**Kick-off: long-reach arc welding robot**

Builders of welding cells ask us for a six-axis arc welding robot, complete with wire feeder and MAG torch, for long seams on vehicle frames and farm machinery. They build it into cells of their own, often between two tables, and we expect to make 1,000 a year.

- Reach is 2,006 mm from the waist axis to the wrist centre.
- Payload is 6 kg, its centre of mass up to 60 mm ahead of the tool flange and 100 mm off its axis. The flange is ISO 9409-1-31.5-4-M5.
- The waist turns at least ±150°.
- Speeds are at least 170°/s at waist, shoulder and elbow, 380°/s at wrist roll and bend, and 550°/s at the flange.
- Repeatability is ±0.1 mm.
- It welds at 350 A and 60 % duty with 1.2 mm wire, fed at up to 15 m/min.
- The cell's crane allows 350 kg, welding equipment included.
- The cells' risers are 500 mm wide, with four M16 threads on a 350 mm square. Cables leave at the rear, where there is room.
- A replacement robot must run the old programs without new teaching.
- Wiring and back-up supply must be serviceable with the robot on its riser.
- Axis positions must survive two years without mains.
- Welding current must never enter the arm, even if the wire touches the feeder's housing.
- If the control fails at full waist speed, the arm must still stop mechanically.
- A torch that hits a clamp must stop the robot.
- Spatter and grinding dust are everywhere.

Controller and welding supply stand in separate cabinets, with 200 V for the motors and 24 V for the brakes.

We can draw on iron, aluminium and die-casting foundries, forges, welding and sheet-metal shops, machining, gear cutting, heat treatment, grinding, plastics moulding, extrusion and coating, and on the usual makers of drives, bearings and cables.

---

## What full stretch asks of the drives

Reach sets the links: 185 mm from waist to shoulder, 760 mm of lower arm, then 150 mm up and 1,050 mm along the forearm. 185 + 760 + √(150² + 1,050²) = 2,006 mm.

I estimate the lower arm at 38 kg, the elbow with its drives at 34, the forearm at 16, the wrist at 3 and the welding equipment at 12. With 6 kg on the flange:

- Shoulder: 9.81 × (38×0.38 + 34×0.85 + 16×1.43 + 3×1.83 + 6×2.0 + 12×0.8) ≈ 915 N m.
- Elbow, by the same sum about its own axis: 244 N m, say 250.
- Bend: 6 × 9.81 × √(0.16² + 0.10²) = 11 N m, and 13 with the wrist's own weight.
- Twist: 6 × 9.81 × 0.10 = 5.9 N m.
- Waist: no weight, but about 147 kg m² to turn.

## Where motors, feeder and cables go

| Choice | Alternative | Why it loses |
|---|---|---|
| Elbow motor and reducer at the elbow | At the shoulder, with a parallel link | Saves 17 kg × 9.81 × 0.76 = 127 N m, but the link limits backward travel; the shoulder drive copes without it |
| Waist motor beside the axis, hollow reducer | Motor on the axis | The harness would have to loop round the outside through ±170° |
| Wrist motors in the forearm's fork | Behind the elbow, with nested shafts | Saves 2 × 1 kg × 9.81 × 0.83 = 16 N m of 250, and fills the hollow roll axis |
| Feeder above the elbow | On the turret | The torch cable would grow by the 760 mm arm and flex at two more joints |
| Torch cable outside | Through the forearm | It is 20 mm thick; the roll axis has a 20 mm bore and already carries the wrist harness |
| Lower arm as a closed box | Open channel | In plain torsion the box has about 5.6 million mm⁴; the same floor and walls without the deck have about 0.3 million |

## Six drives

Cycloidal reducers carry the three main joints on their own bearings. Strain wave units keep the wrist small.

| Axis | Steady need, N m | Motor × ratio × efficiency, N m | Usable, N m | Speed, motor speed |
|---|---|---|---|---|
| Waist | – | 5.7 × 124 × 0.8 = 565 | 565, peak 1,540 | 195°/s, 4,030 rpm |
| Shoulder | 915 | 9.5 × 141 × 0.8 = 1,070 | 1,070 | 200°/s, 4,700 rpm |
| Elbow | 250 | 5.7 × 121 × 0.8 = 552 | 412, reducer's limit | 200°/s, 4,030 rpm |
| Roll | 13 | 1.27 × 75 × 0.7 = 67 | 39, reducer's limit | 420°/s, 5,250 rpm |
| Bend | 13 | 0.32 × 80 × 0.7 = 17.9 | 17.9 | 420°/s, 5,600 rpm |
| Twist | 5.9 | 0.32 × 50 × 0.7 × 0.95 = 10.6 | 10.6 | 620°/s, 5,170 rpm |

The large motors run to 5,000 rpm, the small ones to 6,000. At its peak the waist gains 1,540 / 147 = 10.5 rad/s² and is at full speed in a third of a second. The shoulder's brake holds 14.2 × 141 = 2,000 N m with the power off.

Twist passes the bend joint by a belt, a cross shaft and a pair of mitre gears, so its motor must also make up for the bend angle.

## Stopping a runaway waist

The loaded arm at 195°/s holds ½ × 147 × 3.4² = 850 J. A dog under the turret meets a steel finger on the connector box about 1° past the ±170° travel. The finger bends at about 28 kN, 0.21 m from the axis, takes up the energy and is replaced; the castings are meant to survive. If the motor pushes on with its 1,540 N m, that takes 850 / (5,880 − 1,540) = 0.2 rad, or 11°; whether the finger still holds the dog there must be worked out. Urethane buffers end the shoulder's and elbow's travel.

## Keeping 350 A out of the arm

The torch stands on a 25 mm phenolic adapter, and no screw or pin passes from one face to the other. In the feeder only the drive block and rolls are live. Its housing still stands on an 8 mm phenolic plate, with an insulating bush round each screw. A bought shock sensor carries the torch, and its normally closed switch lies in the stop circuit.

## Pieces at 1,000 a year

| Pieces | Material | Process and what it asks |
|---|---|---|
| Base, turret | Cast iron | Sand cast with cores, machined; weight low down does no harm |
| Lower arm, elbow housing, collar, forearm tube, fork, wrist body, cast covers, feeder support | Aluminium A356 | Sand cast; 1.5° draft, about 3 mm of stock on machined faces |
| Roll spindle | Ductile iron | Sand cast, turned, ground for bearing and seal |
| Spur gears | 16MnCr5 | Hobbed, case-hardened, bores or pilot ground last |
| Flat covers, feeder and clip brackets, tray | S235 | Laser cut, bent where needed |
| Waist stop, cable hook | S355 | Laser cut; the hook is also bent |
| Sleeve, liner, wrist shafts | 42CrMo4 | Turned and ground |
| Tool flange, bearing cartridges | C45 | Turned |
| Trunnion cap, nose ring | 6061-T6 | Turned |
| Torch adapter, feeder plate | Phenolic laminate | Turned, milled |
| Torch ends | Brass, copper | Turned |

Motors, reducers, bearings, belts, feeder, shock sensor and torch cable are bought.

## One harness through a twisting waist

Two 42-way sockets sit at the rear of the base. The 19 mm harness rises through nylon bushes with a 44 mm opening and twists along 300 mm: 170° / 0.3 m = 570° a metre. The wires lie loose in a braid there. The harness then loops past the shoulder, lies under a cover in the lower arm and loops past the elbow. The wrist has its own harness, plugged in at the elbow box, so either can be changed alone.

A hatch in the side of the base carries the 8.5 Ah cell and its board, and opens the way to the harness clip. The board has two cell sockets, so the new cell goes in before the old one comes out.

## Assembly

The turret is bolted to the base from below on an open stand, and the bottom cover closes the last work from that side. Shoulder drive, lower arm, elbow and wrist follow, the last two built on the bench. Then the arm's harness is laid, the clips are closed round it, and the covers go on. Feeder and torch come last. Gauge holes on both sides of each joint set the axis zeros.

## Check against the brief

- **Reach:** met, 2,006 mm.
- **Payload and flange:** met; the tightest axis is the shoulder, 915 of 1,070 N m.
- **Waist travel:** met, ±170° for ±150°.
- **Speeds:** met, 195, 200, 200, 420, 420 and 620°/s; the least allowed are 170 (three times), 380, 380 and 550.
- **Repeatability:** to be tested. The waist gears' flanks aren't ground, and their 0.16 mm of backlash gives 0.16 / 81 / 36.75 × 2,006 = 0.11 mm at full reach, over half of the whole band. The reducers' lost motion must be added before release; if the total is too much, the flanks need grinding to less backlash.
- **350 A at 60 %:** the bought parts are rated for 350 A; the duty and the neck's temperature are to be tested.
- **Wire speed:** met; 190 rpm on 29.8 mm rolls gives 17.8 m/min, and 15 are needed.
- **Mass:** not shown yet; 285 kg is specified, and the crane allows 350. The pieces' masses are to be added up. To be weighed.
- **Riser:** met but for two cables: 422 of 500 mm across the feet, four 18 mm holes on the 350 mm square. The connector box with its sockets stands 113 mm out over the rear edge, on the cables' side. The welding lead and wire conduit are still drawn down the side and off to the front; they have to be led to the rear.
- **Exchange without teaching:** two 12 mm dowel holes in the feet, which the builders must be asked to match in their risers, and the gauge holes are there for it; to be tested.
- **Service on the riser:** provided for through hatch, hand hole and covers; changing a whole harness is to be tested.
- **Positions without mains:** met; 8.5 Ah / 0.3 mA is about three years, not just two.
- **Insulation, waist stop, torch collision:** provided for, to be tested.
- **Spatter and dust:** seals, grommets and covers are drawn. Gaskets under the covers aren't in the model yet; they come first, then the test.

Still open:

- The outside torch cable can't follow the wrist's whole travel, so weld programs must keep within its reach, which I have yet to work out and put to the builders.
- The roll axis has no hard stop; only the control protects the harness in it. It needs one that allows ±180°.
- The harness's life in the waist has to be proved.

design.py (build123d, millimetres) builds the pieces and their assembly, and ends with product, the parts list, where each made piece names the folder of its shop programs. Its other words: bodies: what moves as one, the first standing still; joins: how the copies of a body hold; joints: a tree, each at 0 in the pose drawn; couples: gears, screws, belts and cables; springs: their two ends; cables: drawn only; order: each copy with the way it comes from, and how far; show: about six seconds of the product at work; stands: false if it is held, hung or bolted down; mounted: what a wall, door or bench holds; yearly: how many are made in a year; spec: the ratings, loads, sizes and flows of such a product; drives: what moves each axis; tools: tool points with their payload; harnesses: wires and cables with their ends, holds and runs, cut to length. Part 1 of 5:

FILE: design.py
"""Six-axis arc welding robot, 2,006 mm reach, 6 kg, with wire feeder and MAG torch.

Base and turret are drawn in the product's frame. Every other link has X along its length and Z along the shoulder axis,
toward the harness side.
"""

import math
from bisect import bisect
from collections import namedtuple
from functools import cache
from itertools import accumulate

from build123d import *


# ---------------------------------------------------------------- axes
SHOULDER_X, SHOULDER_Z = -185, 525
ARM_L, ELBOW_RISE, FOREARM_L, FLANGE_L = 760, 150, 1050, 100
POSE = {"waist": 0, "shoulder": 3, "elbow": -41, "roll": -66, "bend": -30, "twist": 95}
# The elbow's travel is counted against the lower arm; with the shoulder's it covers -170 to +205 against the ground.
TRAVEL = {"waist": (-170, 170), "shoulder": (-155, 100), "elbow": (-80, 170), "roll": (-180, 180), "bend": (-140, 140), "twist": (-360, 360)}

# ---------------------------------------------------------------- shop sizes
DRAFT = 1.5  # degrees, on all castings
STOCK = 3  # on cast faces that are machined
LEAD_IN = 0.5  # chamfer of seats and spigots
PITCH = {3: 0.5, 4: 0.7, 5: 0.8, 6: 1, 8: 1.25, 10: 1.5, 12: 1.75, 16: 2}
CLEAR = {3: 3.4, 4: 4.5, 5: 5.5, 6: 6.6, 8: 9, 10: 11, 12: 13.5}
HEAD = {3: (5.5, 2.5), 4: (7, 3), 5: (8.5, 4), 6: (10, 5), 8: (13, 6), 10: (16, 8), 12: (18, 10)}  # ISO 4762: head, key
WASHER = {5: (5.3, 10, 1), 6: (6.4, 12, 1.6), 8: (8.4, 16, 1.6), 10: (10.5, 20, 2), 12: (13, 24, 2.5)}  # ISO 7089: bore, outside, thickness
DRILL_POINT, JIG_POINT = 140, 118  # carbide drills on the machines, HSS drills in the jigs
LINK_DOWEL, LINK_DOWEL_L = 6, 16  # a diamond pin clocks each reducer and each flange of the forearm
PIN_COLLAR, PIN_SEAT = (8, 1.5), (8.5, 1.7)  # the pin's collar, and the counterbore in which the other flange shuts it in
BUFFER_L, LONG_BUFFER_L = 20, 45  # the long one ends the lower arm's forward travel
ZERO_PIN = 4  # a two-pin gauge enters a hole on each side of a joint when its axis stands at zero
SEAL_LEAD_IN, SEAL_LEAD_ANGLE = 2, 30  # of a bore that an O-ring enters
LIP_LEAD_ANGLE = 20  # of a shaft that enters a lip seal; ISO 6194 says how much it takes off the diameter

Servo = namedtuple("Servo", "side flange pilot pilot_h circle screw stator brake encoder shaft shaft_l key")
SERVO_2000 = Servo(130, 12, 110, 4, 145, 8, 122, 50, 43, 22, 35, 6)
SERVO_1200 = Servo(130, 12, 110, 4, 145, 8, 75, 50, 35, 22, 35, 6)
SERVO_400 = Servo(60, 6, 50, 3, 70, 5, 74, 36, 22, 14, 32, 5)
SERVO_100 = Servo(60, 6, 50, 3, 70, 4, 32, 28, 22, 8, 25, 3)
Cycloid = namedtuple("Cycloid", "flange body length flange_from flange_to circle screw hub hub_circle hub_screw")
BIG_CYCLOID = Cycloid(246, 200, 66, 20, 40, 226, 10, 176, 148, 12)  # waist and shoulder
SMALL_CYCLOID = Cycloid(190, 160, 55, 17, 33, 175, 8, 134, 108, 10)  # elbow
CYCLOID_BOLTS = 12
WAIST_RATIO, SHOULDER_RATIO, ELBOW_RATIO, ROLL_RATIO, BEND_RATIO, TWIST_RATIO = 36.75, 141, 121, 50, 80, 50
ROLL_UNIT_D, ROLL_UNIT_CIRCLE, ROLL_OUT_D, ROLL_OUT_CIRCLE, ROLL_IN_D, ROLL_IN_CIRCLE = 90, 102, 76, 57, 42, 35.5  # hollow unit 25
ROLL_OUT_H, ROLL_IN_H, ROLL_FLANGE_T = 21, 33.5, 9
FLAT_FLANGE, FLAT_FLANGE_T, FLAT_BODY, FLAT_CIRCLE, FLAT_OUT, FLAT_OUT_CIRCLE, FLAT_L = 72, 5, 58, 65, 46, 38, 28  # flat unit 17
TWIST_OUT_CIRCLE = 30

# ---------------------------------------------------------------- gears and belts
Gear = namedtuple("Gear", "module teeth z0 z1")
WAIST_PINION, CENTRE_GEAR = Gear(2, 24, 15, 35), Gear(2, 81, 0, 16)
ROLL_PINION, ROLL_GEAR = Gear(1.25, 32, 20, 33), Gear(1.25, 48, -2, 9)
# The spur gears are hobbed and case-hardened to 60 HRC, and their bores are then ground true to the teeth.
# The flanks stay as quenched and get more backlash than ground ones
BACKLASH = 0.04  # of the module, on each gear
FEED_GEAR = Gear(1, 30, -57, -49)  # on the feed motor's shaft and on each of the four rolls
PINION_HUB_Z, PINION_SCREW_Z, WAIST_PINION_HUB, ROLL_PINION_HUB = 5, 10, 38, 30
CENTRE_GEAR_BORE, CENTRE_GEAR_CIRCLE, CENTRE_GEAR_WEB, ROLL_GEAR_WEB = 74, 92, 8, 5
MITRE_TEETH, MITRE_BACK, MITRE_SCREW_Z = 25, 23.5, 19.5  # module 1
BELT_PITCH, BELT_W, PULLEY_TEETH, PULLEY_Z, PULLEY_HUB_L = 3, 6, 30, 52.5, 6
BEND_CENTRES, TWIST_CENTRES = 165, 270

# ---------------------------------------------------------------- base
BASE_R, BASE_H, ANCHOR_SQUARE, FOOT_H = 192, 152, 350, 26
FLOOR_DOWEL, FLOOR_DOWEL_Y = 12, 140  # H7, in two opposite feet: an exchanged robot stands where the seams were taught
DECK_Z, WAIST_Z, DECK_TOP = 46, 66, 68  # bolt face under the deck, the reducer's seat, and the deck's top round it
STOP_X, STOP_Z, STOP_T, STOP_BOLT_Y = 303, 130, 20, 50  # the waist stop lies on the connector box and points at the axis
STOP_REACH, STOP_NECK, STOP_TIP, STOP_TAPER, STOP_PAD = 107, 28, 12, 8.5, (20, 20, 6)  # the dog meets a pad 1 degree past the travel
BASE_COVER_Z, BASE_COVER_D, BASE_COVER_CIRCLE = 8, 356, 338
PANEL_X, PANEL_Z, PANEL_T, SOCKET_Y = 330, 64, 5, 54
HATCH_X, HATCH_Y, HATCH_Z, HATCH_W, HATCH_H, HATCH_OPENING = 261, -102, 79, 124, 80, (92, 66)  # for the cell, and the harness's clip and earth
LUG_SCREW_X, TONGUE_SCREW = 228, (309, 84)  # the lug that faces the hatch; the base cover's tongue under the connector box
SHEET, STRAP, STRIP_CORNER = 3, 4, 5  # plain sheet, sheet with M4 threads, corners of folded strips
SLEEVE_D, SLEEVE_BORE, SLEEVE_CIRCLE, SLEEVE_L, SLEEVE_FLANGE_T = 60, 52, 78, 132, 4
Groove = namedtuple("Groove", "d z width")
O_RING, SLEEVE_GROOVE = (56, 2), Groove(56.8, 9, 2.65)  # squeezed by 20 %
BOARD_W, BOARD_H, BOARD_T, BOARD_LIFT, BOARD_HOLES = 60, 38, 1.6, 6, [(x, y) for x in (-25.5, 25.5) for y in (-14.5, 14.5)]

# ---------------------------------------------------------------- turret
TURRET_Z, WAIST_MOTOR_Z, HOOD_Z, BOX_Y = 158, 170, 328, 250
DRUM_R, DRUM_Y, SHOULDER_Y, SHOULDER_MOTOR_Y = 142, 81, 88, -30
TURRET_WALL_Y, GREASE_LINK_Y = -108, -77
DOG_W, DOG_R, DOG_Z = 36, (194, 224), 132  # under the front of the skirt
HAND_HOLE_D, GLAND_W, GLAND_L = 44, 32, 20  # the way to the harness's clip over the waist, and the gland where it leaves the box
SKIRT = [(0, TURRET_Z), (212, TURRET_Z, 3), (212, 194, 10), (193, 203, 10), (186, 278, 30), (0, 300)]
NECK_ROWS = [(185, -192, 20, -134, 78, 4, 0), (290, -241, 0, -131, 78, 4, 0), (350, -264, -25, -129, 78, 4, 0), (390, -282, -44, -120, 78, 4, 0),
             (425, -298, -52, -84, 77, 4.5, 0), (470, -313, -55, -56, 74, 5, 0), (520, -318, -56, -36, 68, 5, 0)]
CRADLE_R, RIB_TOP, RIB_FOOT = 119, 588, -146  # the hollow under the shoulder motor; the rib on the drum's rim ends at this z and this x
RIB_RAMP = [(-121, 360), (20, 360), (20, 620), (-44, 620), (-52, 500, 170), (-78, 447, 150), (-121, 394, 14)]  # how far it stands out: y, z
SHELF = [(-150, 205, 16), (10, 205, 16), (10, 388, 14), (-150, 398, 16)]
HOOD_REAR = [(214, -128, 90), (218, 0, 300), (215, 88, 24)]  # seen from above
HOOD_FRONT, HOOD_WALL, HOOD_SEAT = 12, 5, 8
HOOD_SWEEP = [(-10, -20), (240, -20), (240, 16), (76, 16, 80), (34, 56, 30), (-10, 58)]  # the cover's top falls from the shelf: x, height
HARNESS_BOX = [(-186, 208, 30), (213, 208, 22), (213, 284, 18), (66, 326, 60), (-10, 326, 60), (-186, 298, 20)]
HARNESS_OPENING = [(-150, 232, 8), (188, 232, 8), (188, 263, 8), (58, 299, 40), (-10, 300, 40), (-150, 278, 8)]

# ---------------------------------------------------------------- lower arm
ARM_OUTLINE = [(0, 0, 128), (300, -457, -400), (590, -305, -250), (ARM_L, 0, 98), (250, -1870, 2000)]  # arcs: centre and radius
ARM_PARTING, ARM_COVER_Z, ARM_RIM = 105, 195, 18
ARM_DECK_Z, ARM_DECK_T, ARM_WALL, HARNESS_Y = 150, 8, 10, 28  # the closed box under the cable channel
SHOULDER_WEB, ELBOW_WEB = 20, 18
ARM_SIDE = [(-150, 80), (135, 80, 150), (215, 95, 150), (575, 95, 120), (655, 49, 60), (880, 49), (880, 116), (745, 116, 100),
            (610, ARM_COVER_Z + STOCK, 80), (130, ARM_COVER_Z + STOCK, 80), (15, 130, 100), (-150, 130)]
ARM_FLOOR = [(-150, 111), (97, 111, 20), (140, ARM_DECK_Z, 40), (622, ARM_DECK_Z, 60), (686, 78, 14), (880, 78), (880, 230), (-150, 230)]
ARM_ROOM = [(97, 100, 7), (170, 100, 100), (215, 107, 100), (578, 107, 120), (646, 68, 30), (683, 68, 7), (618, ARM_DECK_Z - ARM_DECK_T, 50),
            (144, ARM_DECK_Z - ARM_DECK_T, 30)]
ARM_CORE_HOLES, ARM_CORE_HOLE_D = [(x, HARNESS_Y) for x in (265, 365, 465)], 44
ARM_POSTS = [(x, HARNESS_Y + y) for x in (190, 538) for y in (-27, 27)]  # guide the harness at the cover's ends
ARM_COVER_HOLES = [(165, -69), (365, -46), (570, -45), (570, 100), (365, 116), (165, 119), *ARM_POSTS]
ARM_PLATE_AT, ARM_PLATE_SLOPE, ARM_PLATE_HOLES = (607, -17, 76.6), 30, [(x, y) for x in (-12, 12) for y in (-9, 9)]
ARM_SPARE_HOLES = [(239, -24), (232, 6), (560, -26), (579, -2), (564, 34), (488, 84)]

# ---------------------------------------------------------------- elbow housing
ELBOW_R, ELBOW_DRUM_Z, ELBOW_Y, ELBOW_MOTOR_Z = 105, 50, 57, -25
ROLL_MOTOR_X, GEAR_ROOM_X, ROLL_SEAT_X, ELBOW_FRONT, ROLL_MOTOR_ANGLE = 125, 145, 190, 225, 8
PAD_Y, JUNCTION_Z, ZERO_PAD_Z, ACCESSORY_Z = 285, 165, -100, -106
ELBOW_ROWS = [(-100, 5, 135, -70, 30, 3.5, 0), (-55, -62, 190, -86, 34, 3.2, 0), (0, -92, 235, -100, 36, 3, 0), (55, -72, 250, -103, 36, 3, 0),
              (105, -4, 254, -103, 36, 3, 0), (156, 33, 254, -101, 36, 3.2, 0), (ELBOW_FRONT + 7, 59, 249, -95, 36, 3.6, 0)]
ELBOW_BACK = [(-101, 20, 12), (110, -8, 12), (150, 62, 12), (150, 274, 12), (54, 264, 20), (-101, 88, 12)]
MOTOR_HOOD, MOTOR_HOOD_Z = [(-106, -16, 5), (-40, -16, 5), (-40, 99, 5), (-106, 86, 8)], -80  # the peaked wall behind and over the elbow motor
TROUGH_EDGE = [(-125, 79), (-15, 103, 45), (24, 147, 25), (76, 147, 45), (116, 186, 40), (ROLL_MOTOR_X, 300), (-125, 300)]
TROUGH = [(-125, 80), (-15, 107), (-10, 109), (ROLL_MOTOR_X - STOCK, 109, 8), (ROLL_MOTOR_X - STOCK, 300), (-125, 300)]
CABLE_WAY = [(66, 150, 20), (150, 150, 20), (150, 277, 14), (56, 266, 24), (46, 215, 30)]
CABLE_HOLE, CABLE_HOLE_D, CABLE_WAY_TOP, TROUGH_Z, TROUGH_NEAR = Pos(100, 232), 36, 88, 38, -91
MOTOR_POCKET = [(-150, -73, 12), (72, -73, 22), (100, 25, 30), (88, 70, 24), (-90, 70, 8), (-90, -15, 3), (-150, -15, 12)]
JUNCTION = [(152, 48, 14), (230.8, 59, 12), (230.8, 278, 12), (136, 284, 14), (102, 114, 14)]
JUNCTION_ROOM = [(157, 73, 6), (207, 80, 6), (207, 256, 6), (154, 260, 6), (120, 120, 6)]
JUNCTION_HOLES = [(162, 63), (216, 71), (216, 190), (216, 265), (147, 269), (119, 152)]
INLET_AT, INLET_ANGLE, INLET_D = (128, 84), 39, 44

# ---------------------------------------------------------------- forearm and wrist
COLLAR_R, COLLAR_L, COLLAR_SPIGOT, COLLAR_CIRCLE, COLLAR_EAR = 89, 63, 136, 196, 14
SPINDLE_D, SPINDLE_CORE, SPINDLE_SEAT, SPINDLE_WEB = 80, 68, 100, 10
LINER_D, LINER_BORE, LINER_L, LINER_COLLAR = 25, 20, 84, (32, 3)
SPINDLE_BEARING_Z, SPINDLE_BEARING_W, SPINDLE_SHOULDER, SPINDLE_SEAL_W = 55, 10, 85, 9
CIRCLIP_T, CIRCLIP_GROOVE = 2.5, Groove(76.5, SPINDLE_BEARING_Z - 2.65, 2.65)  # DIN 471 for 80
TUBE_X, FORK_X, TUBE_R, TUBE_FLANGE_R, TUBE_FLANGE_T = 306, 625, 63, 85, 15
SPINDLE_FLANGE_T, TUBE_STEP_L, TUBE_GRIP = 16, 17, 7  # the tube's screws lie sunk in the back of the spindle's flange
TUBE_CIRCLE, TUBE_PILOT, FORK_CIRCLE, FORK_PILOT, FORK_FLANGE_T = 140, 112, 110, 84, 13
FORK_BOLT_LEAN = 12  # outward, so that a straight driver passes the cheeks
FORK_OUTLINE = [(660, -32, 20), (840, -32, 20), (FOREARM_L, 0, 49), (840, 32, 20), (660, 32, 20)]
FORK_NECK = [(0, FORK_X - 6), (64, FORK_X - 6), (64, 646, 25), (47, 678, 22), (70, 711, 60), (84, 750), (84, 1110), (0, 1110)]
CHEEK_IN, CHEEK_SEAT, CHEEK_OUT, PLATE_Z, PLATE_T = 41, 47, 53, 42, 4
PLATE_HOLES = [(x, y) for x in (-43, 43) for y in (-20, 20)]
COVER_OUTLINE = [(730, -28, 20), (840, -28, 20), (FOREARM_L, 0, 46), (840, 28, 20), (730, 28, 20)]
COVER_H, COVER_WALL, COVER_SEAT = 20, 4, 4
COVER_HOLES = [(x, s * y) for x, y in ((732, 43), (826, 43), (965, 41.5)) for s in (-1, 1)] + [(FOREARM_L + 41, 0)]
BARREL_R, BARREL_HALF, NOSE_R, NOSE_SEAT, NOSE_RING_L = 46, 40, 39, 62, 16
CARTRIDGE_Z, CARTRIDGE_SEAT, CARTRIDGE_END, CARTRIDGE_D, CARTRIDGE_CIRCLE = 24, 32, 51, 45, 51
CARTRIDGE_FLANGE_T, TRUNNION_Z, TRUNNION_D, TRUNNION_SEAT, TRUNNION_W = 5, 42, 30, 42, 7
TRUNNION_FLOAT = 0.8  # behind the outer ring: the bend unit's crossed roller bearing alone locates the wrist
WRIST_SHAFT_D, SHAFT_FLAT, SHAFT_END_L, WRIST_WEB_Z = 8, 3.5, 15, 16
WRIST_SEAL_D, WRIST_SEAL_W, WRIST_SEAL_Z = 14, 4, 33.5  # between the bearings of each mitre shaft
KEY_W, KEY_L, KEY_SUNK, KEYWAY_H, KEY_Z = 3, 8, 1.8, 1.4, (18, 58)  # DIN 6885, on the wrist's shafts
TOOL_D, TOOL_T = 56, 10
TOOL_CIRCLE, TOOL_PILOT, TOOL_PILOT_H, TOOL_BORE, TOOL_PIN = 31.5, 40, 6, 20, 5  # ISO 9409-1-31.5-4-M5: pilot h8, bore and pin hole H7

# ---------------------------------------------------------------- cables and their clips
CLIP_WALL, CLIP_LEGS = 2.8, 2
TRUNK_D, LOOP_D, WRIST_LEAD_D, WELD_CABLE_D, TORCH_CABLE_D = 19, 15, 10, 17, 20
CELL_D, CELL_L = 26.2, 50  # the encoders' back-up cell, ER26500 (size C)

# ---------------------------------------------------------------- welding equipment
Folded = namedtuple("Folded", "t width legs bends holes")  # bends: angle, inner radius; holes: leg, along, across, diameter
TRAY_TILT = 11
Thread = namedtuple("Thread", "d pitch z0 z1")
BRACKET_BOLTS = [(0, x, y) for x in (14, 62) for y in (-26, 26)]
TRAY_BOLTS = [(1, x, y) for x in (40, 170) for y in (-30, 14)]
HOOK_BOLTS = [(1, x, -22) for x in (215, 240)]
# The support under the bracket: a web with a rim, deepest over the elbow housing's far wall, with a tail to the tray's rear end
SUPPORT_OUTLINE = [(-246, 3, 4), (-246, -10, 6), (-205, -19, 60), (-141, -22, 14), (-126, -70, 10), (-100, -70, 24), (-46, -20, 10), (-46, 3, 4)]
SUPPORT_POCKET = [(-196, -5, 3), (-196, -13, 3), (-136, -16, 19), (-121, -64, 4), (-103, -64, 18), (-67, -31, 4), (-67, -5, 4)]
SUPPORT_NEAR, SUPPORT_Z, SUPPORT_LAP, SUPPORT_WEB = 12, 36, 50, 7
SUPPORT_HOLES, SUPPORT_BOLTS = [(-116, -58), (-92, -36)], [(1, x, 25) for x in (57, 206)]
FEEDER_BRACKET = Folded(8, 84, [92, 252], [(-TRAY_TILT, 10)], [(*h, CLEAR[8]) for h in BRACKET_BOLTS] + [(*h, CLEAR[6]) for h in SUPPORT_BOLTS])
TRAY_Z, TRAY_X, TRAY_HOLE_PITCH = 48, -118, 62
FEEDER_FEET = [(x, z) for x in (-185, -50) for z in (-78, -56)]
INSULATION_T, BUSH_D, BUSH_L, BUSH_FLANGE = 8, 9, 10, (16, 3)  # between the feeder's case and the tray
WIRE_Y, WIRE_Z = 112, -40  # the wire's line through the feeder
ADAPTER_L, TORCH_X, BRACKET_X, BRACKET_T, BRACKET_W, SENSOR_BOLTS = 25, 130, 102, 12, 40, (73, 95)
ADAPTER_WEB, BRACKET_CIRCLE, DOWEL_L, DOWEL_OUT = 12, 28, 10, 4
NECK_D, NECK_BORE, NECK_Z, NECK_LEGS, NECK_R, NECK_BEND = 16, 9, 165, (80, 80), 70, 45
CONDUCTOR_D, SHEATH_D, JACKET_BORE, SHEATH_OVER = 13, 13.8, 14, 3  # inside the neck's jacket
CONDUCTOR_PLUG, SHEATH_PLUG, JACKET_PLUG, SEAT_L, SEAT_SPIGOT = 62, 36, 28, 20, 8  # the neck's shank in the sensor, and its front end
CHUCK_Z, CHUCK_TOP, NECK_PIN, NECK_PIN_L, NECK_PIN_X = 159, 192, 3, 10, -12
NECK_O_RING, NECK_GROOVE = (CONDUCTOR_D, 1.5), Groove(15.4, 121, 2)  # squeezed by 20 %
ROD_D, ROD_LEGS, ROD_R, ROD_BENDS, ROD_Y = 10, (38, 548, 32), 25, (49, -45), 12
ROD_START, ROD_PIN, ROD_PIN_HOLE, ROD_PIN_X, ROD_EYE, ROD_EYE_D = 22, 4, 4.2, 5, 8, 5
Spring = namedtuple("Spring", "wire outer coils free fitted")
HANGER_SPRING, SPRING_SLOPE = Spring(2, 20, 40, 116, 130), 55  # pulled toward the feeder by the stiff torch cable
SADDLE = Folded(1.2, 100, [34, 34], [(210, TORCH_CABLE_D / 2 + 0.5)], [])  # a trough that closes over the cable's middle, with two ears
SADDLE_EAR, SADDLE_EYE, SADDLE_EYE_D, SADDLE_SLOPE = (40, 16), 8, 5.5, 37  # the ears' width at foot and tip


# ================================================================ modelling helpers
WAYS = {"+X": (1, 0, 0), "-X": (-1, 0, 0), "+Y": (0, 1, 0), "-Y": (0, -1, 0), "+Z": (0, 0, 1), "-Z": (0, 0, -1)}
HERE, FLIP, CUT = Location(), Rot(180, 0, 0), Mode.SUBTRACT


def at(x=0, y=0, z=0, way="+Z", spin=0):
    """A place whose Z points that way."""
    return Location(Plane((x, y, z), (0, 1, 0) if "X" in way else (1, 0, 0), WAYS[way])) * Rot(0, 0, spin)


def up(z):
    return Pos(0, 0, z)


def ring(place, circle, count, start=0):
    return [place * Rot(0, 0, start + 360 * k / count) * Pos(circle / 2, 0) for k in range(count)]


def spots(place, points):
    return [place * Pos(x, y) for x, y in points]


def lifted(places, z):
    return [p * up(z) for p in places]


def clip_eye(d):
    """The middle of a P-clip's loop, seen from its screw."""
    return Pos(-d / 2 - 9, 0, d / 2 + CLIP_WALL)


def clip_round(eye, d):
    """The screw of a P-clip whose loop lies there."""
    return eye * clip_eye(d).inverse()


def arcs(corners):
    """Centre and radius of the arc that rounds each corner (x, y, radius); a hollow corner gets a negative radius."""
    points, out = [Vector(*c[:2]) for c in corners], []
    for k, corner in enumerate(corners):
        a, b = (points[k - 1] - points[k]).normalized(), (points[(k + 1) % len(points)] - points[k]).normalized()
        r = corner[2] if len(corner) > 2 else 0
        centre = points[k] + (a + b) * (r / abs(a.cross(b).Z) if r else 0)
        out.append((centre.X, centre.Y, math.copysign(r, b.cross(a).Z)))
    return out


def wrap(circles, inset=0, z=0):
    """The outline that runs anticlockwise along these arcs and their common tangents."""
    circles = [(x, y, r - inset) for x, y, r in circles]
    pairs = list(zip(circles, circles[1:] + circles[:1]))
    normals = [math.atan2(b[1] - a[1], b[0] - a[0]) - math.acos((a[2] - b[2]) / math.dist(a[:2], b[:2])) for a, b in pairs]

    def on(circle, angle):
        return circle[0] + circle[2] * math.cos(angle), circle[1] + circle[2] * math.sin(angle), z

    edges = []
    for k, (a, b) in enumerate(pairs):
        if a[2]:
            swing = (normals[k] - normals[k - 1]) % math.copysign(math.tau, a[2])
            edges.append(Edge.make_three_point_arc(*(on(a, normals[k - 1] + swing * f) for f in (0, 0.5, 1))))
        edges.append(Edge.make_line(on(a, normals[k]), on(b, normals[k])))
    return Wire(edges)


def oblong(x0, x1, y0, y1, r=0):
    return arcs([(x0, y0, r), (x1, y0, r), (x1, y1, r), (x0, y1, r)])


def prism(circles, z0, z1, place=HERE, mode=Mode.ADD):
    extrude(place * Face(wrap(circles, z=z0)), z1 - z0, dir=Plane(place).z_dir, mode=mode)


def turn(profile, place=HERE, mode=Mode.ADD):
    """Revolves corners (radius, z, rounding) about the Z of that place."""
    revolve(place * (Plane.XZ * Face(wrap(arcs(profile)))), Axis(place.position, Plane(place).z_dir), mode=mode)


def disc(d, z0, z1, places=(HERE,), mode=Mode.ADD):
    with Locations(*lifted(places, (z0 + z1) / 2)):
        Cylinder(d / 2, z1 - z0, mode=mode)


def blend(builder, radius):
    """Rounds the edges where the last body met the others."""
    fillet(builder.edges(Select.NEW), radius)


def drafted(circles, z0, z1, widest, edges=(0, 0), inset=0, draft=DRAFT):
    """A cast block that narrows both ways from its widest level, with its lower and upper edges rounded."""
    levels = sorted({z0, z1, min(max(widest, z0), z1)})
    solid = Solid.make_loft([wrap(circles, inset + abs(z - widest) * math.tan(math.radians(draft)), z) for z in levels], ruled=True)
    for end, radius in zip((0, -1), edges):
        if radius:
            solid = solid.fillet(radius, solid.edges().group_by(Axis.Z)[end])
    return solid


def section(x, y0, y1, z0, z1, n, mid):
    """The outline across X at x: y0 to y1 wide at height mid, z0 to z1 high. n: 2 an ellipse, 6 nearly square."""
    y, half, edges = (y0 + y1) / 2, (y1 - y0) / 2, []
    for high in (z1 - mid, z0 - mid):
        lean = math.tan(math.radians(DRAFT)) * abs(high)
        turns = [k * math.pi / 400 for k in range(401)]
        rise = [math.sin(t) ** (2 / n) if 0 < k < 400 else 0 for k, t in enumerate(turns)]
        fine = [Vector(x, y + (half - lean * r) * math.copysign(abs(math.cos(t)) ** (2 / n), math.cos(t)), mid + high * r)
                for t, r in zip(turns, rise)]
        run = [0, *accumulate((b - a).length for a, b in zip(fine, fine[1:]))]
        marks = [(bisect(run, s := run[-1] * k / 12) - 1, s) for k in range(1, 12)]
        points = [fine[0], *(fine[i] + (fine[i + 1] - fine[i]) * ((s - run[i]) / (run[i + 1] - run[i])) for i, s in marks), fine[-1]]
        ways = [Vector(0, -lean, way * high).normalized() * (run[-1] / 12) for way in (1, -1)]
        edges.append(Edge.make_spline(points, ways, parameters=list(range(13)), scale=False))
    return Wire(edges)


def sculpted(rows, count=20):
    """A smooth solid along X through rows (x, y0, y1, z0, z1, n, mid), lofted at even steps so that it doesn't bulge."""
    steps = [math.hypot(b[0] - a[0], max(abs(v - u) for u, v in zip(a[1:5], b[1:5]))) for a, b in zip(rows, rows[1:])]
    rates = [[(v - u) / h for u, v in zip(a, b)] for a, b, h in zip(rows, rows[1:], steps)]
    slopes = [rates[0], *([2 * p * q / (p + q) if p * q > 0 else 0 for p, q in zip(a, b)] for a, b in zip(rates, rates[1:])), rates[-1]]
    sections = []
    for i in range(count):
        s, k = i * sum(steps) / (count - 1), 0
        while k < len(steps) - 1 and s > steps[k]:
            s, k = s - steps[k], k + 1
        t, h = s / steps[k], steps[k]
        sections.append(section(*((1 + 2 * t) * (1 - t) ** 2 * a + t * (1 - t) ** 2 * h * p + t * t * (3 - 2 * t) * b + t * t * (t - 1) * h * q
                                  for a, b, p, q in zip(rows[k], rows[k + 1], slopes[k], slopes[k + 1]))))
    return Solid.make_loft(sections)


def toothed(gear):
    """The face of a 20 degree involute gear, with a tooth on +X."""
    r, alpha = gear.module * gear.teeth / 2, math.radians(20)
    base, root, tip = r * math.cos(alpha), r - 1.25 * gear.module, r + gear.module
    start = max(base, root)

    def flank(k, side, radius):
        roll = math.acos(min(base / radius, 1))
        half = (math.pi / 2 - BACKLASH) / gear.teeth + math.tan(alpha) - alpha - math.tan(roll) + roll
        angle = math.tau * k / gear.teeth + side * half
        return radius * math.cos(angle), radius * math.sin(angle)

    edges, radii = [], (start, 0.6 * start + 0.4 * tip, tip)
    for k in range(gear.teeth):
        for side in (-1, 1):
            edges.append(Edge.make_three_point_arc(*(flank(k, side, q) for q in radii)))
            if start > root:
                edges.append(Edge.make_line(flank(k, side, root), flank(k, side, start)))
        edges += [Edge.make_line(flank(k, -1, tip), flank(k, 1, tip)), Edge.make_line(flank(k, 1, root), flank(k + 1, -1, root))]
    return Face(Wire.combine(edges)[0])


def leg_places(sheet):
    """Where each leg of a folded strip begins, on its underside. A positive bend folds up."""
    places = [HERE]
    for length, (angle, radius) in zip(sheet.legs, sheet.bends):
        pivot = radius + sheet.t if angle > 0 else -radius
        places.append(places[-1] * Pos(length, 0, pivot) * Rot(0, -angle, 0) * up(-pivot))
    return places


def on_legs(sheet, holes):
    return [leg_places(sheet)[leg] * Pos(along, across) for leg, along, across, *_ in holes]


def fold(sheet):
    """Builds a folded strip: legs, bends and holes."""
    half = sheet.width / 2
    end = Face(Wire.make_polygon([(0, -half, 0), (0, half, 0), (0, half, sheet.t), (0, -half, sheet.t)]))
    for leg, (place, length) in enumerate(zip(leg_places(sheet), sheet.legs)):
        first, last = STRIP_CORNER * (leg == 0), STRIP_CORNER * (leg == len(sheet.bends))
        prism(arcs([(0, -half, first), (length, -half, last), (length, half, last), (0, half, first)]), 0, sheet.t, place)
    for place, length, (angle, radius) in zip(leg_places(sheet), sheet.legs, sheet.bends):
        pivot = place * Pos(length, 0, radius + sheet.t if angle > 0 else -radius)
        revolve(place * Pos(length, 0) * end, Axis(pivot.position, (0, -angle, 0)), abs(angle))
    for place, hole in zip(on_legs(sheet, sheet.holes), sheet.holes):
        disc(hole[3], 0, sheet.t, [place], CUT)


# Machined features. Each place has its Z pointing out of the metal, toward the tool.
Feature = namedtuple("Feature", "name kind places d depth inner size fit", defaults=(0, None, False))


def faced(name, place, d, high=STOCK + 1, inner=0):
    """A round face; the stock stands so high over it, and is open inside the diameter inner."""
    return Feature(name, "face", [place], d, high, inner)


def spigot(name, place, d, high, inner):
    """A round face that leaves a pilot of the diameter inner standing."""
    return Feature(name, "spigot", [place], d, high, inner)


def milled(name, place, size, cutter, high=STOCK + 1):
    """An oblong face, pocket or slot, whose corners have the cutter's radius."""
    return Feature(name, "flat", [place], cutter, high, size=size)


def bored(name, place, d, depth, cored=0, fit=False):
    return Feature(name, "bore", [place], d, depth, cored, fit=fit)


def eased(name, place, d):
    """The long lead-in of a bore that an O-ring enters."""
    return Feature(name, "mouth", [place], d, SEAL_LEAD_IN)


def sunk(name, places, d, high):
    """Spot faces and counterbores, placed by their floors."""
    return Feature(name, "sink", places, d, high)


def drilled(name, places, d, depth):
    return Feature(name, "drill", places, d, depth)


def reamed(name, places, d, depth):
    return Feature(name, "ream", places, d, depth)


def tapped(name, places, d, depth):
    return Feature(name, "tap", places, d, depth)


def pilot_hole(feature):
    """Diameter and full depth of the drilled hole."""
    if feature.kind == "tap":
        return feature.d - PITCH[feature.d], feature.depth + 2 * PITCH[feature.d]
    return (feature.d - 0.2, feature.depth + 1) if feature.kind == "ream" else (feature.d, feature.depth)


def cutter(f, point):
    """The room that a feature takes out."""
    r, over = f.d / 2, 2
    if f.kind == "flat":
        w, h = f.size[0] / 2, f.size[1] / 2
        outline = [(0, r - h, r), (0, h - r, r)] if w == r else oblong(-w, w, -h, h, r)
        return Solid.extrude(Face(wrap(outline)), (0, 0, f.depth))
    if f.kind in ("face", "sink"):
        profile = [(0, 0), (r, 0), (r, f.depth), (0, f.depth)]
    elif f.kind == "spigot":
        profile = [(f.inner / 2, 0), (r, 0), (r, f.depth + 1), (f.inner / 2 - LEAD_IN - 1, f.depth + 1), (f.inner / 2, f.depth - LEAD_IN)]
    elif f.kind == "mouth":
        profile = [(0, -f.depth), (r, -f.depth), (r + f.depth * math.tan(math.radians(SEAL_LEAD_ANGLE)), 0), (0, 0)]
    elif f.kind == "bore":
        mouth = [(r, -LEAD_IN), (r + LEAD_IN, 0), (r + LEAD_IN, over)] if f.fit else [(r, over)]
        profile = [(0, -f.depth), (r, -f.depth), *mouth, (0, over)]
    else:
        d, depth = pilot_hole(f)
        step = [] if f.kind == "drill" else [(d / 2, -f.depth), (r, -f.depth)]
        profile = [(0, -depth - d / 2 / math.tan(math.radians(point / 2))), (d / 2, -depth), *step, (r, over), (0, over)]
    return Solid.revolve(Plane.XZ * Face(wrap(arcs(profile))), 360, Axis.Z)


def machine(features, point=DRILL_POINT):
    for flat in (f for f in features if f.kind == "flat"):
        add(flat.places[0] * cutter(flat, point), mode=CUT, clean=False)
    if rounds := [place * cutter(f, point) for f in features if f.kind != "flat" for place in f.places]:
        add(rounds, mode=CUT, clean=False)


# ================================================================ places
ALONG_X, FRONT, UPRIGHT = at(way="+X"), at(way="-Y"), at(way="+Y", spin=-90)  # FRONT: outlines in x and z; UPRIGHT: X points up

ARM = Pos(SHOULDER_X, 0, SHOULDER_Z) * UPRIGHT * Rot(0, 0, POSE["shoulder"])
ELBOW = ARM * Pos(ARM_L, 0) * Rot(0, 0, POSE["elbow"] - 90)
FOREARM = ELBOW * Pos(0, ELBOW_RISE) * Rot(POSE["roll"], 0, 0)
WRIST = FOREARM * Pos(FOREARM_L, 0) * Rot(0, 0, POSE["bend"])
TOOL = WRIST * at(FLANGE_L, way="+X", spin=POSE["twist"])

# On the base and the turret
UNDER_DECK, WAIST_UNIT, CENTRE_GEAR_AT = at(z=DECK_Z, way="-Z"), up(WAIST_Z), at(z=WAIST_Z + 72, spin=180)
ANCHORS = spots(up(FOOT_H), [(x * ANCHOR_SQUARE / 2, y * ANCHOR_SQUARE / 2) for x, y in ((1, 1), (-1, 1), (-1, -1), (1, -1))])
FLOOR_DOWELS = [at(side * ANCHOR_SQUARE / 2, side * FLOOR_DOWEL_Y, 0, "-Z") for side in (1, -1)]
BASE_COVER, BASE_COVER_HOLES = at(z=BASE_COVER_Z, way="-Z"), ring(HERE, BASE_COVER_CIRCLE, 4, 45)
TONGUE_HOLES = [Pos(TONGUE_SCREW[0], side * TONGUE_SCREW[1]) for side in (1, -1)]
PANEL = at(PANEL_X, 0, PANEL_Z, "+X")
PANEL_HOLES = [(x, y) for x in (-88, 88) for y in (-47, 0, 47)]
SOCKETS = spots(PANEL * up(PANEL_T), [(-SOCKET_Y, 0), (SOCKET_Y, 0)])
SOCKET_HOLES = [(x, y) for x in (-16, 16) for y in (-41.5, 41.5)]  # heavy-duty bulkhead housing, size 10B
HATCH, HATCH_HOLES = at(HATCH_X, HATCH_Y, HATCH_Z, "-Y"), [(x, y) for x in (-54, 54) for y in (-31, 31)]
BOARD_ON_HATCH, BATTERY_ON_HATCH = at(23, 0, -BOARD_LIFT, "-Z", 90), at(-4, 4, 0, "-Z")
WAIST_STOP, STOP_BOLTS = at(STOP_X, 0, STOP_Z), [(0, y) for y in (-STOP_BOLT_Y, STOP_BOLT_Y)]
STOP_PADS = [WAIST_STOP * at(-STOP_REACH, side * STOP_TIP / 2, STOP_T / 2, spin=side * STOP_TAPER) * at(STOP_PAD[0] / 2 + 3, way=way)
             for side, way in ((1, "+Y"), (-1, "-Y"))]
SLEEVE_BUSHES = [at(z=DECK_Z - SLEEVE_FLANGE_T, way="-Z"), up(DECK_Z + SLEEVE_L)]
WAIST_ZERO = Rot(0, 0, -120)
WAIST_INLET, WAIST_OUTLET = at(0, -SKIRT[1][0], 175, "-Y"), at(0, BASE_R + 0.5, (DECK_Z + WAIST_Z) / 2, "+Y")  # for grease
WAIST_CENTRES = WAIST_PINION.module * (WAIST_PINION.teeth + CENTRE_GEAR.teeth) / 2
WAIST_MOTOR = at(WAIST_CENTRES, 0, WAIST_MOTOR_Z, "-Z")
SHOULDER_UNIT = at(SHOULDER_X, SHOULDER_Y, SHOULDER_Z, "-Y")
SHOULDER_MOTOR = at(SHOULDER_X, SHOULDER_MOTOR_Y, SHOULDER_Z, "+Y")
HOOD_COVER, HOOD_HOLES = up(HOOD_Z), [(108, 80), (198, 70), (204, -10), (182, -92)]
BOX_COVER = at(0, BOX_Y + STRAP, 0, "-Y")
BOX_HOLES = [(-160, 226), (20, 223), (196, 226), (196, 270), (66, 308), (-10, 310), (-162, 285)]
EYES = [at(32, 224, 325), at(76, -127, 306, "-Y", 90)]
TURRET_BUFFER = at(HARNESS_BOX[0][0], spin=-DRAFT) * at(0, 150, 256, "-X")  # the lower arm meets it 3 degrees past its travel
BOX_BUFFER = at(32, 150, 326)  # and this one 1.5 degrees past its other end
FRONT_PAD = at(-248, -14, 292, "-X")
GROMMET = at(-22, -121, 358, "-Y")
SHOULDER_INLET = at(SHOULDER_X - DRUM_R, 8, SHOULDER_Z, "-X")
HAND_HOLE = at(-37, 75, 349, "+Y")
CLIP_BRACKET = Folded(STRAP, 24, [38, 79, 64], [(90, 4), (90, 4)], [])
CLIP_BRACKET_AT = at(-44, TURRET_WALL_Y, 322, "+Y", 90)
CLIP_BRACKET_HOLES = [(0, 8, 0), (0, 24, 0), (2, 54, 0)]
CLIP_BRACKET_SCREWS = lifted([CLIP_BRACKET_AT * p * FLIP for p in on_legs(CLIP_BRACKET, CLIP_BRACKET_HOLES[:2])], 12)

# On the lower arm
SHOULDER_HUB, ELBOW_HUB = at(z=SHOULDER_Y, way="-Z"), at(ARM_L, 0, ELBOW_Y, "-Z")
ARM_BUFFER = at(572, -52, 148, "-Y")  # the elbow housing meets it 5 degrees past its travel

# On the elbow housing
ELBOW_UNIT, ELBOW_MOTOR = at(z=ELBOW_Y, way="-Z"), at(z=ELBOW_MOTOR_Z, spin=90)
ROLL_CENTRES = ROLL_PINION.module * (ROLL_PINION.teeth + ROLL_GEAR.teeth) / 2
ROLL_UNIT, COLLAR = at(ROLL_SEAT_X, ELBOW_RISE, 0, "+X"), at(ELBOW_FRONT, ELBOW_RISE, 0, "+X")
ROLL_MESH = Rot(0, 0, ROLL_MOTOR_ANGLE - 90)
ROLL_MOTOR = at(ROLL_MOTOR_X, ELBOW_RISE, 0, "+X") * ROLL_MESH * Pos(ROLL_CENTRES, 0) * ROLL_MESH.inverse()
ROLL_GEAR_AT = ROLL_UNIT * ROLL_MESH * Rot(0, 0, 180 / ROLL_GEAR.teeth) * up(-ROLL_IN_H) * FLIP
INLET = at(*INLET_AT, JUNCTION_Z, spin=INLET_ANGLE)
JUNCTION_WALL = at(*JUNCTION[4][:2], spin=-11.3) * Rot(0, DRAFT, 0)
ELBOW_BUFFER = JUNCTION_WALL * at(0, 30, 125, "-X")  # meets the lower arm 2 degrees past the backward travel
ELBOW_INLET = at(0, -ELBOW_R, -2, "-Y")  # for grease, which leaves by the plug in the lower arm's dish
ROLL_PLUGS = [at(ROLL_MOTOR_X - STOCK, ELBOW_RISE + y, z, "-X") for y, z in ((-32, -8), (24, 24))]  # inlet and outlet
TROUGH_GROMMET, TROUGH_BORES = CABLE_HOLE * at(z=TROUGH_Z, way="-Z"), {"arm": (-7, 11), "wrist": (7, 9.5)}  # place across, diameter
TIE_HOLE_D, CABLE_WAY_PLUG = 6.6, CABLE_HOLE * up(CABLE_WAY_TOP)
BRACKET = at(215, PAD_Y, 0, "+Y", 180)
SLOPE = BRACKET * leg_places(FEEDER_BRACKET)[1]
FEEDER = SLOPE * at(0, 0, FEEDER_BRACKET.t + SHEET, "+Y", 180)  # X forward along the tray, Y up from it
TRAY = FEEDER * at(TRAY_X, -SHEET, TRAY_Z, "+Y", 90)
SUPPORT = SLOPE * at(way="+Y", spin=180)  # X forward along the bracket's underside, Y up from it
SUPPORT_SCREWS = [SUPPORT * Pos(x, y, SUPPORT_LAP) for x, y in SUPPORT_HOLES]
HOOK = SLOPE * Pos(HOOK_BOLTS[0][1] - 12, HOOK_BOLTS[0][2], -STRAP)
HANGER_FOOT = BRACKET * Pos(BRACKET_BOLTS[0][1], 0, FEEDER_BRACKET.t)
ROD = HANGER_FOOT * at(ROD_START, 0, ROD_Y, "+Y", 180)
ROD_KNEE = Pos(ROD_LEGS[0], ROD_R) * Rot(0, 0, ROD_BENDS[0]) * Pos(0, -ROD_R)
ROD_END = ROD_KNEE * Pos(ROD_LEGS[1], -ROD_R) * Rot(0, 0, ROD_BENDS[1]) * Pos(ROD_LEGS[2], ROD_R)
ROD_HOOK = ROD * ROD_END * Pos(-ROD_EYE, 0) * Rot(0, 0, 180 + SPRING_SLOPE - sum(ROD_BENDS))  # X runs along the spring
SPRING_AT = ROD_HOOK * at(way="+X", spin=90)
SADDLE_HOOK = ROD_HOOK * Pos(HANGER_SPRING.fitted, 0) * Rot(0, 0, SADDLE_SLOPE - SPRING_SLOPE - 180)  # X runs along the cable, Y up from it

# On the forearm and the wrist
SPINDLE = at(ROLL_SEAT_X + ROLL_OUT_H, way="+X")
FORK_GROMMET = at(FORK_X - 4, way="-X")
TUBE_DOWEL, FORK_DOWEL = at(TUBE_X, TUBE_CIRCLE / 2, 0, "+X"), at(FORK_X, 0, FORK_CIRCLE / 2 - 2, "+X", 90)
WRIST_PLUGS = [Rot(0, 0, angle) * at(BARREL_R + 0.6, way="+X") for angle in (90, 180)]  # grease inlet and outlet of the mitre gears
SIDES = [HERE, FLIP]
CHEEKS = [side * Pos(FOREARM_L, 0) for side in SIDES]
WRIST_MOTORS = [side * Pos(FOREARM_L - centres, 0, PLATE_Z) for side, centres in zip(SIDES, (BEND_CENTRES, TWIST_CENTRES))]
BEND_UNIT, TWIST_UNIT = at(z=CHEEK_SEAT + FLAT_FLANGE_T, way="-Z"), at(NOSE_SEAT, way="+X")
CARTRIDGES = [at(way="-Z", spin=180), at(way="+X", spin=-90)]
CARTRIDGE_HOLES = ring(HERE, CARTRIDGE_CIRCLE, 4, 45)
WRIST_SHAFTS = [WRIST * place * Rot(0, 0, way * POSE["bend"]) for place, way in zip(CARTRIDGES, (1, -1))]
PULLEYS = [FOREARM * WRIST_MOTORS[0] * up(PULLEY_Z - PLATE_Z), FOREARM * CHEEKS[0] * up(PULLEY_Z),
           FOREARM * WRIST_MOTORS[1] * up(PULLEY_Z - PLATE_Z), WRIST_SHAFTS[0] * up(PULLEY_Z)]
SENSOR = Pos(TORCH_X, 0)
NECK_END = Pos(-NECK_R, 0, NECK_LEGS[0]) * Rot(0, -NECK_BEND, 0) * Pos(NECK_R, 0, NECK_LEGS[1])
NECK = SENSOR * up(NECK_Z)
NOZZLE = NECK * NECK_END

# P-clips, placed by their screws; the bundle runs along Y on the screw's -X side
LUG_Y = TRUNK_D / 2 + CLIP_WALL
BASE_CLIP = at(LUG_SCREW_X, LUG_Y, 58, "-Y", 110)
TURRET_CLIP = CLIP_BRACKET_AT * on_legs(CLIP_BRACKET, CLIP_BRACKET_HOLES)[2] * at(way="-Z", spin=-130)
BOX_WAY = at(-52, 268, STRAP + LOOP_D / 2 + CLIP_WALL, spin=35)  # on the box's cover; Y runs along the harness
BOX_CLIP, BOX_GLAND = clip_round(BOX_WAY, LOOP_D), BOX_COVER * BOX_WAY * at(0, 54, 0, "+Y")
INLET_GROMMET = INLET * at(3, way="-X")
ARM_CLIPS = [clip_round(at(x, HARNESS_Y, ARM_DECK_Z + LOOP_D / 2 + CLIP_WALL, spin=-90), LOOP_D) for x in (215, 513)]
JUNCTION_CLIP = clip_round(INLET * at(40, 0, -1, spin=90), LOOP_D)
TROUGH_CLIP, FLOOR_CLIP = at(90, 140, 16, "+Y", -90), at(-23, 110, 22, "+Y", -90)  # for the wrist's lead and the elbow motor's

# Earth screws on bare metal, on the two links that no motor earths
BASE_EARTH, ARM_EARTH = at(LUG_SCREW_X, LUG_Y, 92, "-Y"), at(315, 80, ARM_DECK_Z)


# ================================================================ castings: skin, cored room, machined features
def hub_bolts(place, unit):
    return ring(place, unit.hub_circle, CYCLOID_BOLTS, 15)


def case_bolts(place, unit):
    return ring(place, unit.circle, CYCLOID_BOLTS, 15)


def motor_bolts(place, servo):
    return ring(place, servo.circle, 4, 45)


def hub_dowel(place, unit):
    return place * Pos(unit.hub_circle / 2, 0)


def case_dowel(place, unit):
    return place * Pos(unit.circle / 2, 0)


def dowel_holes(*places):
    return reamed("dowel hole", list(places), LINK_DOWEL, LINK_DOWEL_L / 2 + 0.5)


def pin_seats(*places):
    return [sunk("pin collar seat", lifted(places, -PIN_SEAT[1]), PIN_SEAT[0], PIN_SEAT[1] + 0.5), dowel_holes(*places)]


def zero_holes(*places):
    return Feature("zero hole", "drill", list(places), ZERO_PIN, 5, fit=True)  # reamed to its floor


def grease_port(place, depth, d=10):
    return [tapped("grease plug", [place], d, d + 3), drilled("grease way", [place], d - PITCH[d], depth)]


def draft_ends(x0, x1, half):
    """Trims a casting that parts at z = 0 to these ends, with draft over half its height each way."""
    lean = half * math.tan(math.radians(DRAFT))
    prism(arcs([(x0, -half), (x1, -half), (x1 + lean, 0), (x1, half), (x0, half), (x0 - lean, 0)]), -300, 300, FRONT, Mode.INTERSECT)

@cache
def base_skin():
    with BuildPart() as skin:
        loft([up(z) * Face(Wire.make_circle(r)) for r, z in ((BASE_R + 2, -STOCK), (BASE_R - 2, BASE_H))])
        fillet(skin.edges().sort_by(Axis.Z)[-1], 3)
        foot = drafted([(ANCHOR_SQUARE / 2, ANCHOR_SQUARE / 2, 36), (95, 95, 75)], -STOCK, FOOT_H + 2, -STOCK, (0, 6))
        connector_box = drafted(oblong(120, PANEL_X + 14, -107, 107, 16), -STOCK, 128, -STOCK, (0, 10))
        add([connector_box, *(Rot(0, 0, a) * foot for a in range(0, 360, 90))])
        fillet([edge for edge in skin.edges(Select.NEW) if edge.center().Z > 0], 5)
        prism(arcs([(PANEL_X + 6, -10), (400, -10), (400, 140), (PANEL_X + 2, 140)]), -120, 120, FRONT, CUT)
        add(WAIST_STOP * drafted(oblong(-24, 22, -72, 72, 6), -4, STOCK, -4))  # seat of the waist stop
        turn([(0, WAIST_Z + 7), (96, WAIST_Z + 7), (99, DECK_TOP, 4), (BASE_R - 13, DECK_TOP, 8), (BASE_R - 11, BASE_H + 1),
              (0, BASE_H + 1)], mode=CUT)
    return skin.part


@cache
def base_room():
    """The cable room under the deck and in the connector box."""
    with BuildPart() as room:
        turn([(0, -10), (BASE_R - 12, -10), (BASE_R - 12, DECK_Z - STOCK, 8), (26, DECK_Z - STOCK), (26, 85), (0, 85)])
        prism(oblong(150, 230, -70, 70), -10, DECK_Z - STOCK)
        add(drafted(oblong(BASE_R + 4, PANEL_X - 10, -95, 95, 10), -10, 118, 0, (0, 6), draft=0))
        prism(oblong(-78, 78, -43, 43, 6), -20, 12, PANEL)
        prism(oblong(-HATCH_OPENING[0] / 2, HATCH_OPENING[0] / 2, -HATCH_OPENING[1] / 2, HATCH_OPENING[1] / 2, 6), -12, 10, HATCH)
        prism(oblong(BASE_R - 6, LUG_SCREW_X + 13, LUG_Y - 2, LUG_Y + 16, 4), 51, 122, mode=CUT)  # lug for the harness's clip and earth
        disc(30, -31, 0, spots(WAIST_STOP, STOP_BOLTS), CUT)
        disc(26, -DECK_Z, 2, [BASE_COVER * p for p in BASE_COVER_HOLES], CUT)
        disc(26, -16, 2, [BASE_COVER * p for p in TONGUE_HOLES], CUT)
    return room.part


BASE_DRAINS = [drilled("drain holes", ring(up(DECK_TOP), 300, 6, 15), 6.6, DECK_TOP - DECK_Z + STOCK + 1)]
BASE_FEATURES = [
    milled("sole", at(60, 0, 0, "-Z"), (590, 470), 80),
    faced("bolt face under the deck", UNDER_DECK, 180, inner=50),
    bored("sleeve bore", UNDER_DECK, SLEEVE_D, WAIST_Z - DECK_Z + 8, 52, fit=True),
    eased("sleeve bore", UNDER_DECK, SLEEVE_D),
    sunk("cover seats", [BASE_COVER * p for p in BASE_COVER_HOLES + TONGUE_HOLES], 28, BASE_COVER_Z + 1),
    tapped("cover screws", [BASE_COVER * p for p in BASE_COVER_HOLES + TONGUE_HOLES], 4, 10),
    tapped("sleeve screws", ring(UNDER_DECK, SLEEVE_CIRCLE, 4, 45), 5, 11),
    reamed("floor dowels", FLOOR_DOWELS, FLOOR_DOWEL, FOOT_H + 4),
    faced("reducer boss", up(WAIST_Z + 4), 204, inner=50),
    bored("reducer pilot", up(WAIST_Z + 4), BIG_CYCLOID.hub, 4, 52, fit=True),
    milled("grease gallery", at(0, 49, WAIST_Z - 8), (14, 30), 8, 8),
    *pin_seats(hub_dowel(WAIST_UNIT, BIG_CYCLOID)),
    drilled("hub bolts", hub_bolts(WAIST_UNIT, BIG_CYCLOID), CLEAR[12], WAIST_Z - DECK_Z + 1),
    sunk("anchor seats", ANCHORS, 36, 3),
    drilled("anchor holes for M16", [p * up(-FOOT_H) * FLIP for p in ANCHORS], 18, FOOT_H + 3),
    milled("panel face", PANEL, (270, 190), 80, 7),
    tapped("panel screws", spots(PANEL, PANEL_HOLES), 5, 12),
    milled("stop seat", WAIST_STOP, (60, 156), 20),
    tapped("stop screws", spots(WAIST_STOP, STOP_BOLTS), 12, 24),
    milled("hatch face", HATCH, (HATCH_W + 2, HATCH_H + 2), 12, 6),
    tapped("hatch screws", spots(HATCH, HATCH_HOLES), 5, 9),
    sunk("clip and earth seats", [BASE_CLIP, BASE_EARTH], 23, 3),
]
BASE_SIDE_HOLES = [*grease_port(WAIST_OUTLET, 136, 16), zero_holes(WAIST_ZERO * at(BASE_R - 1.6, 0, 138, "+X")),
                   tapped("clip and earth screws", [BASE_CLIP, BASE_EARTH], 5, 11)]


def make_base():
    with BuildPart() as base:
        add(base_skin())
        add(base_room(), mode=CUT)
        machine(BASE_DRAINS + BASE_FEATURES)
        machine(BASE_SIDE_HOLES, JIG_POINT)
    return base.part


DRUM = at(SHOULDER_X, 0, SHOULDER_Z, "+Y")
WAIST_SEAT = WAIST_UNIT * up(BIG_CYCLOID.flange_to) * FLIP
SHOULDER_SEAT = SHOULDER_UNIT * up(BIG_CYCLOID.flange_to) * FLIP


@cache
def turret_skin():
    with BuildPart() as hood:
        add(drafted(arcs([(-30, -128, 10), *HOOD_REAR, (-30, 88, 10)]), 190, HOOD_Z + 10, 190, draft=0))
        prism(arcs([(-140, 203.5), (0, 200), (140, 203.5), (140, HOOD_Z + 2), (0, HOOD_Z + 6), (-140, HOOD_Z + 2)]), -50, 230,
              ALONG_X, Mode.INTERSECT)
        turn(SKIRT, Rot(0, 0, 90))
        add(FRONT * drafted(oblong(-DOG_R[1], -DOG_R[0], DOG_Z, 180, 6), -DOG_W / 2, DOG_W / 2, 0, (3, 3)))  # waist stop dog
        blend(hood, 4)
    with BuildPart() as rib:  # runs down the rear of the drum's rim and sweeps out into neck and shelf
        turn([(CRADLE_R, 0), (CRADLE_R + 7, -140), (DRUM_R + 1, -140), (DRUM_R + 5, 0)], DRUM * Rot(0, 0, -90))
        prism(arcs(RIB_RAMP), SHOULDER_X - 160, SHOULDER_X + 160, ALONG_X, Mode.INTERSECT)
        fillet([edge for edge in rib.edges(Select.NEW) if edge.center().Z < RIB_TOP + 20], 5)
        add(FRONT * drafted(oblong(RIB_FOOT, 0, 360, RIB_TOP, 6), -5, 140, -5), mode=Mode.INTERSECT)
    with BuildPart() as skin:
        add(UPRIGHT * sculpted(NECK_ROWS))
        turn([(0, -37), (CRADLE_R, -37, 5), (CRADLE_R + 6, -150), (0, -150)], DRUM * Rot(0, 0, -90), CUT)  # hollow under the shoulder motor
        blend(skin, 6)
        turn([(0, -40), (DRUM_R - 16, -40, 8), (DRUM_R - 1, -18, 20), (DRUM_R, 0), (DRUM_R - 2.5, DRUM_Y + STOCK), (0, DRUM_Y + STOCK)],
             DRUM * Rot(0, 0, 90))
        blend(skin, 8)
        add(hood.part)
        blend(skin, 4)
        add(rib.part)
        add(FRONT * drafted(arcs(SHELF), -76, 123, 0, (10, 12)))
        add(FRONT * drafted(arcs(HARNESS_BOX), -BOX_Y - STOCK, 0, 0))
        turn([(0, -8), (94, -8, 8), (96, 51), (121, 51), (122, 90), (0, 90)], DRUM, CUT)  # reducer pocket
        add(FRONT * drafted(oblong(-248, -215, 277, 307, 6), -22, 50, 0, (3, 3)))  # accessory pad
        add(FRONT * drafted(oblong(4, 60, 300, 333, 9), -245, 0, 0, (4, 0)))  # raised seat of the buffer and the lifting eye on the box
        turn([(96, 103), (129, 103), (132, TURRET_Z + 4), (88, TURRET_Z + 4), (88, 130), (96, 130)])  # waist reducer boss
        disc(84, 122, TURRET_Z + 4, [Pos(WAIST_CENTRES, 0)])
        disc(132, 150, TURRET_Z + 4, [Pos(WAIST_CENTRES, 0)])
        disc(24, 140, TURRET_Z + 4, motor_bolts(Pos(WAIST_CENTRES, 0), SERVO_1200))
        turn([(0, 100), (96, 100), (96, 130), (88, 130), (88, TURRET_Z - 1), (0, TURRET_Z - 1)], mode=CUT)
    return skin.part


@cache
def turret_room():
    """Motor tub, hollow neck and harness box, all one core."""
    floor = WAIST_MOTOR_Z - 2
    with BuildPart() as room:
        prism(arcs([(-90, 345), (52, 345), (52, 462, 10), (-28, 462, 10), (-90, 388, 10)]), -246, -72, ALONG_X)
        turn([(0, -150), (138, -150), (131, -37), (128, 38), (136, 44), (136, 70), (0, 70)], DRUM * Rot(0, 0, -90), CUT)
        turn([(0, floor), (181, floor, 4), (175, 268, 22), (0, 286)], Rot(0, 0, 90))
        prism(arcs([(-30, TURRET_WALL_Y, 10), (203, TURRET_WALL_Y, 76), (203, 76, 12), (-30, 76, 10)]), 214, HOOD_Z - 15)
        prism(arcs([(32, -102, 10), (190, -102, 60), (190, 73, 14), (32, 73, 10)]), 200, HOOD_Z + 20)
        prism(arcs([(-165, 215, 10), (-3, 215, 10), (-3, 375, 10), (-100, 375, 20), (-165, 360, 10)]), -62, -TURRET_WALL_Y, FRONT)
        add(FRONT * drafted(arcs([(-186, 215, 26), (-110, 215, 26), (-110, 372, 26), (-250, 372, 26)]), -54, 92, -54, (22, 24), draft=0))
        add(FRONT * drafted(arcs(HARNESS_BOX), -BOX_Y + 12, -60, 0, inset=10))
        prism(arcs(HARNESS_OPENING), -BOX_Y - 20, -BOX_Y + 20, FRONT)
        prism(oblong(-GLAND_W / 2, GLAND_W / 2, -GLAND_W / 2, GLAND_W, 3), -40, 16, BOX_GLAND)  # way out for the harness
        prism(oblong(WAIST_CENTRES - 68, WAIST_CENTRES + 68, -68, 68, 37), floor - 1, WAIST_MOTOR_Z + STOCK, mode=CUT)
        disc(34, -32, 0, EYES, CUT)
        prism(oblong(-14, 14, -200, GREASE_LINK_Y + 14, 6), floor - 1, 189, mode=CUT)  # rib round the grease inlet
    return room.part


TURRET_DRAINS = [drilled("drain holes", [at(x, y, TURRET_Z, "-Z") for x, y in ((104, -94), (124, -80), (140, -94))], 6.6, 11)]
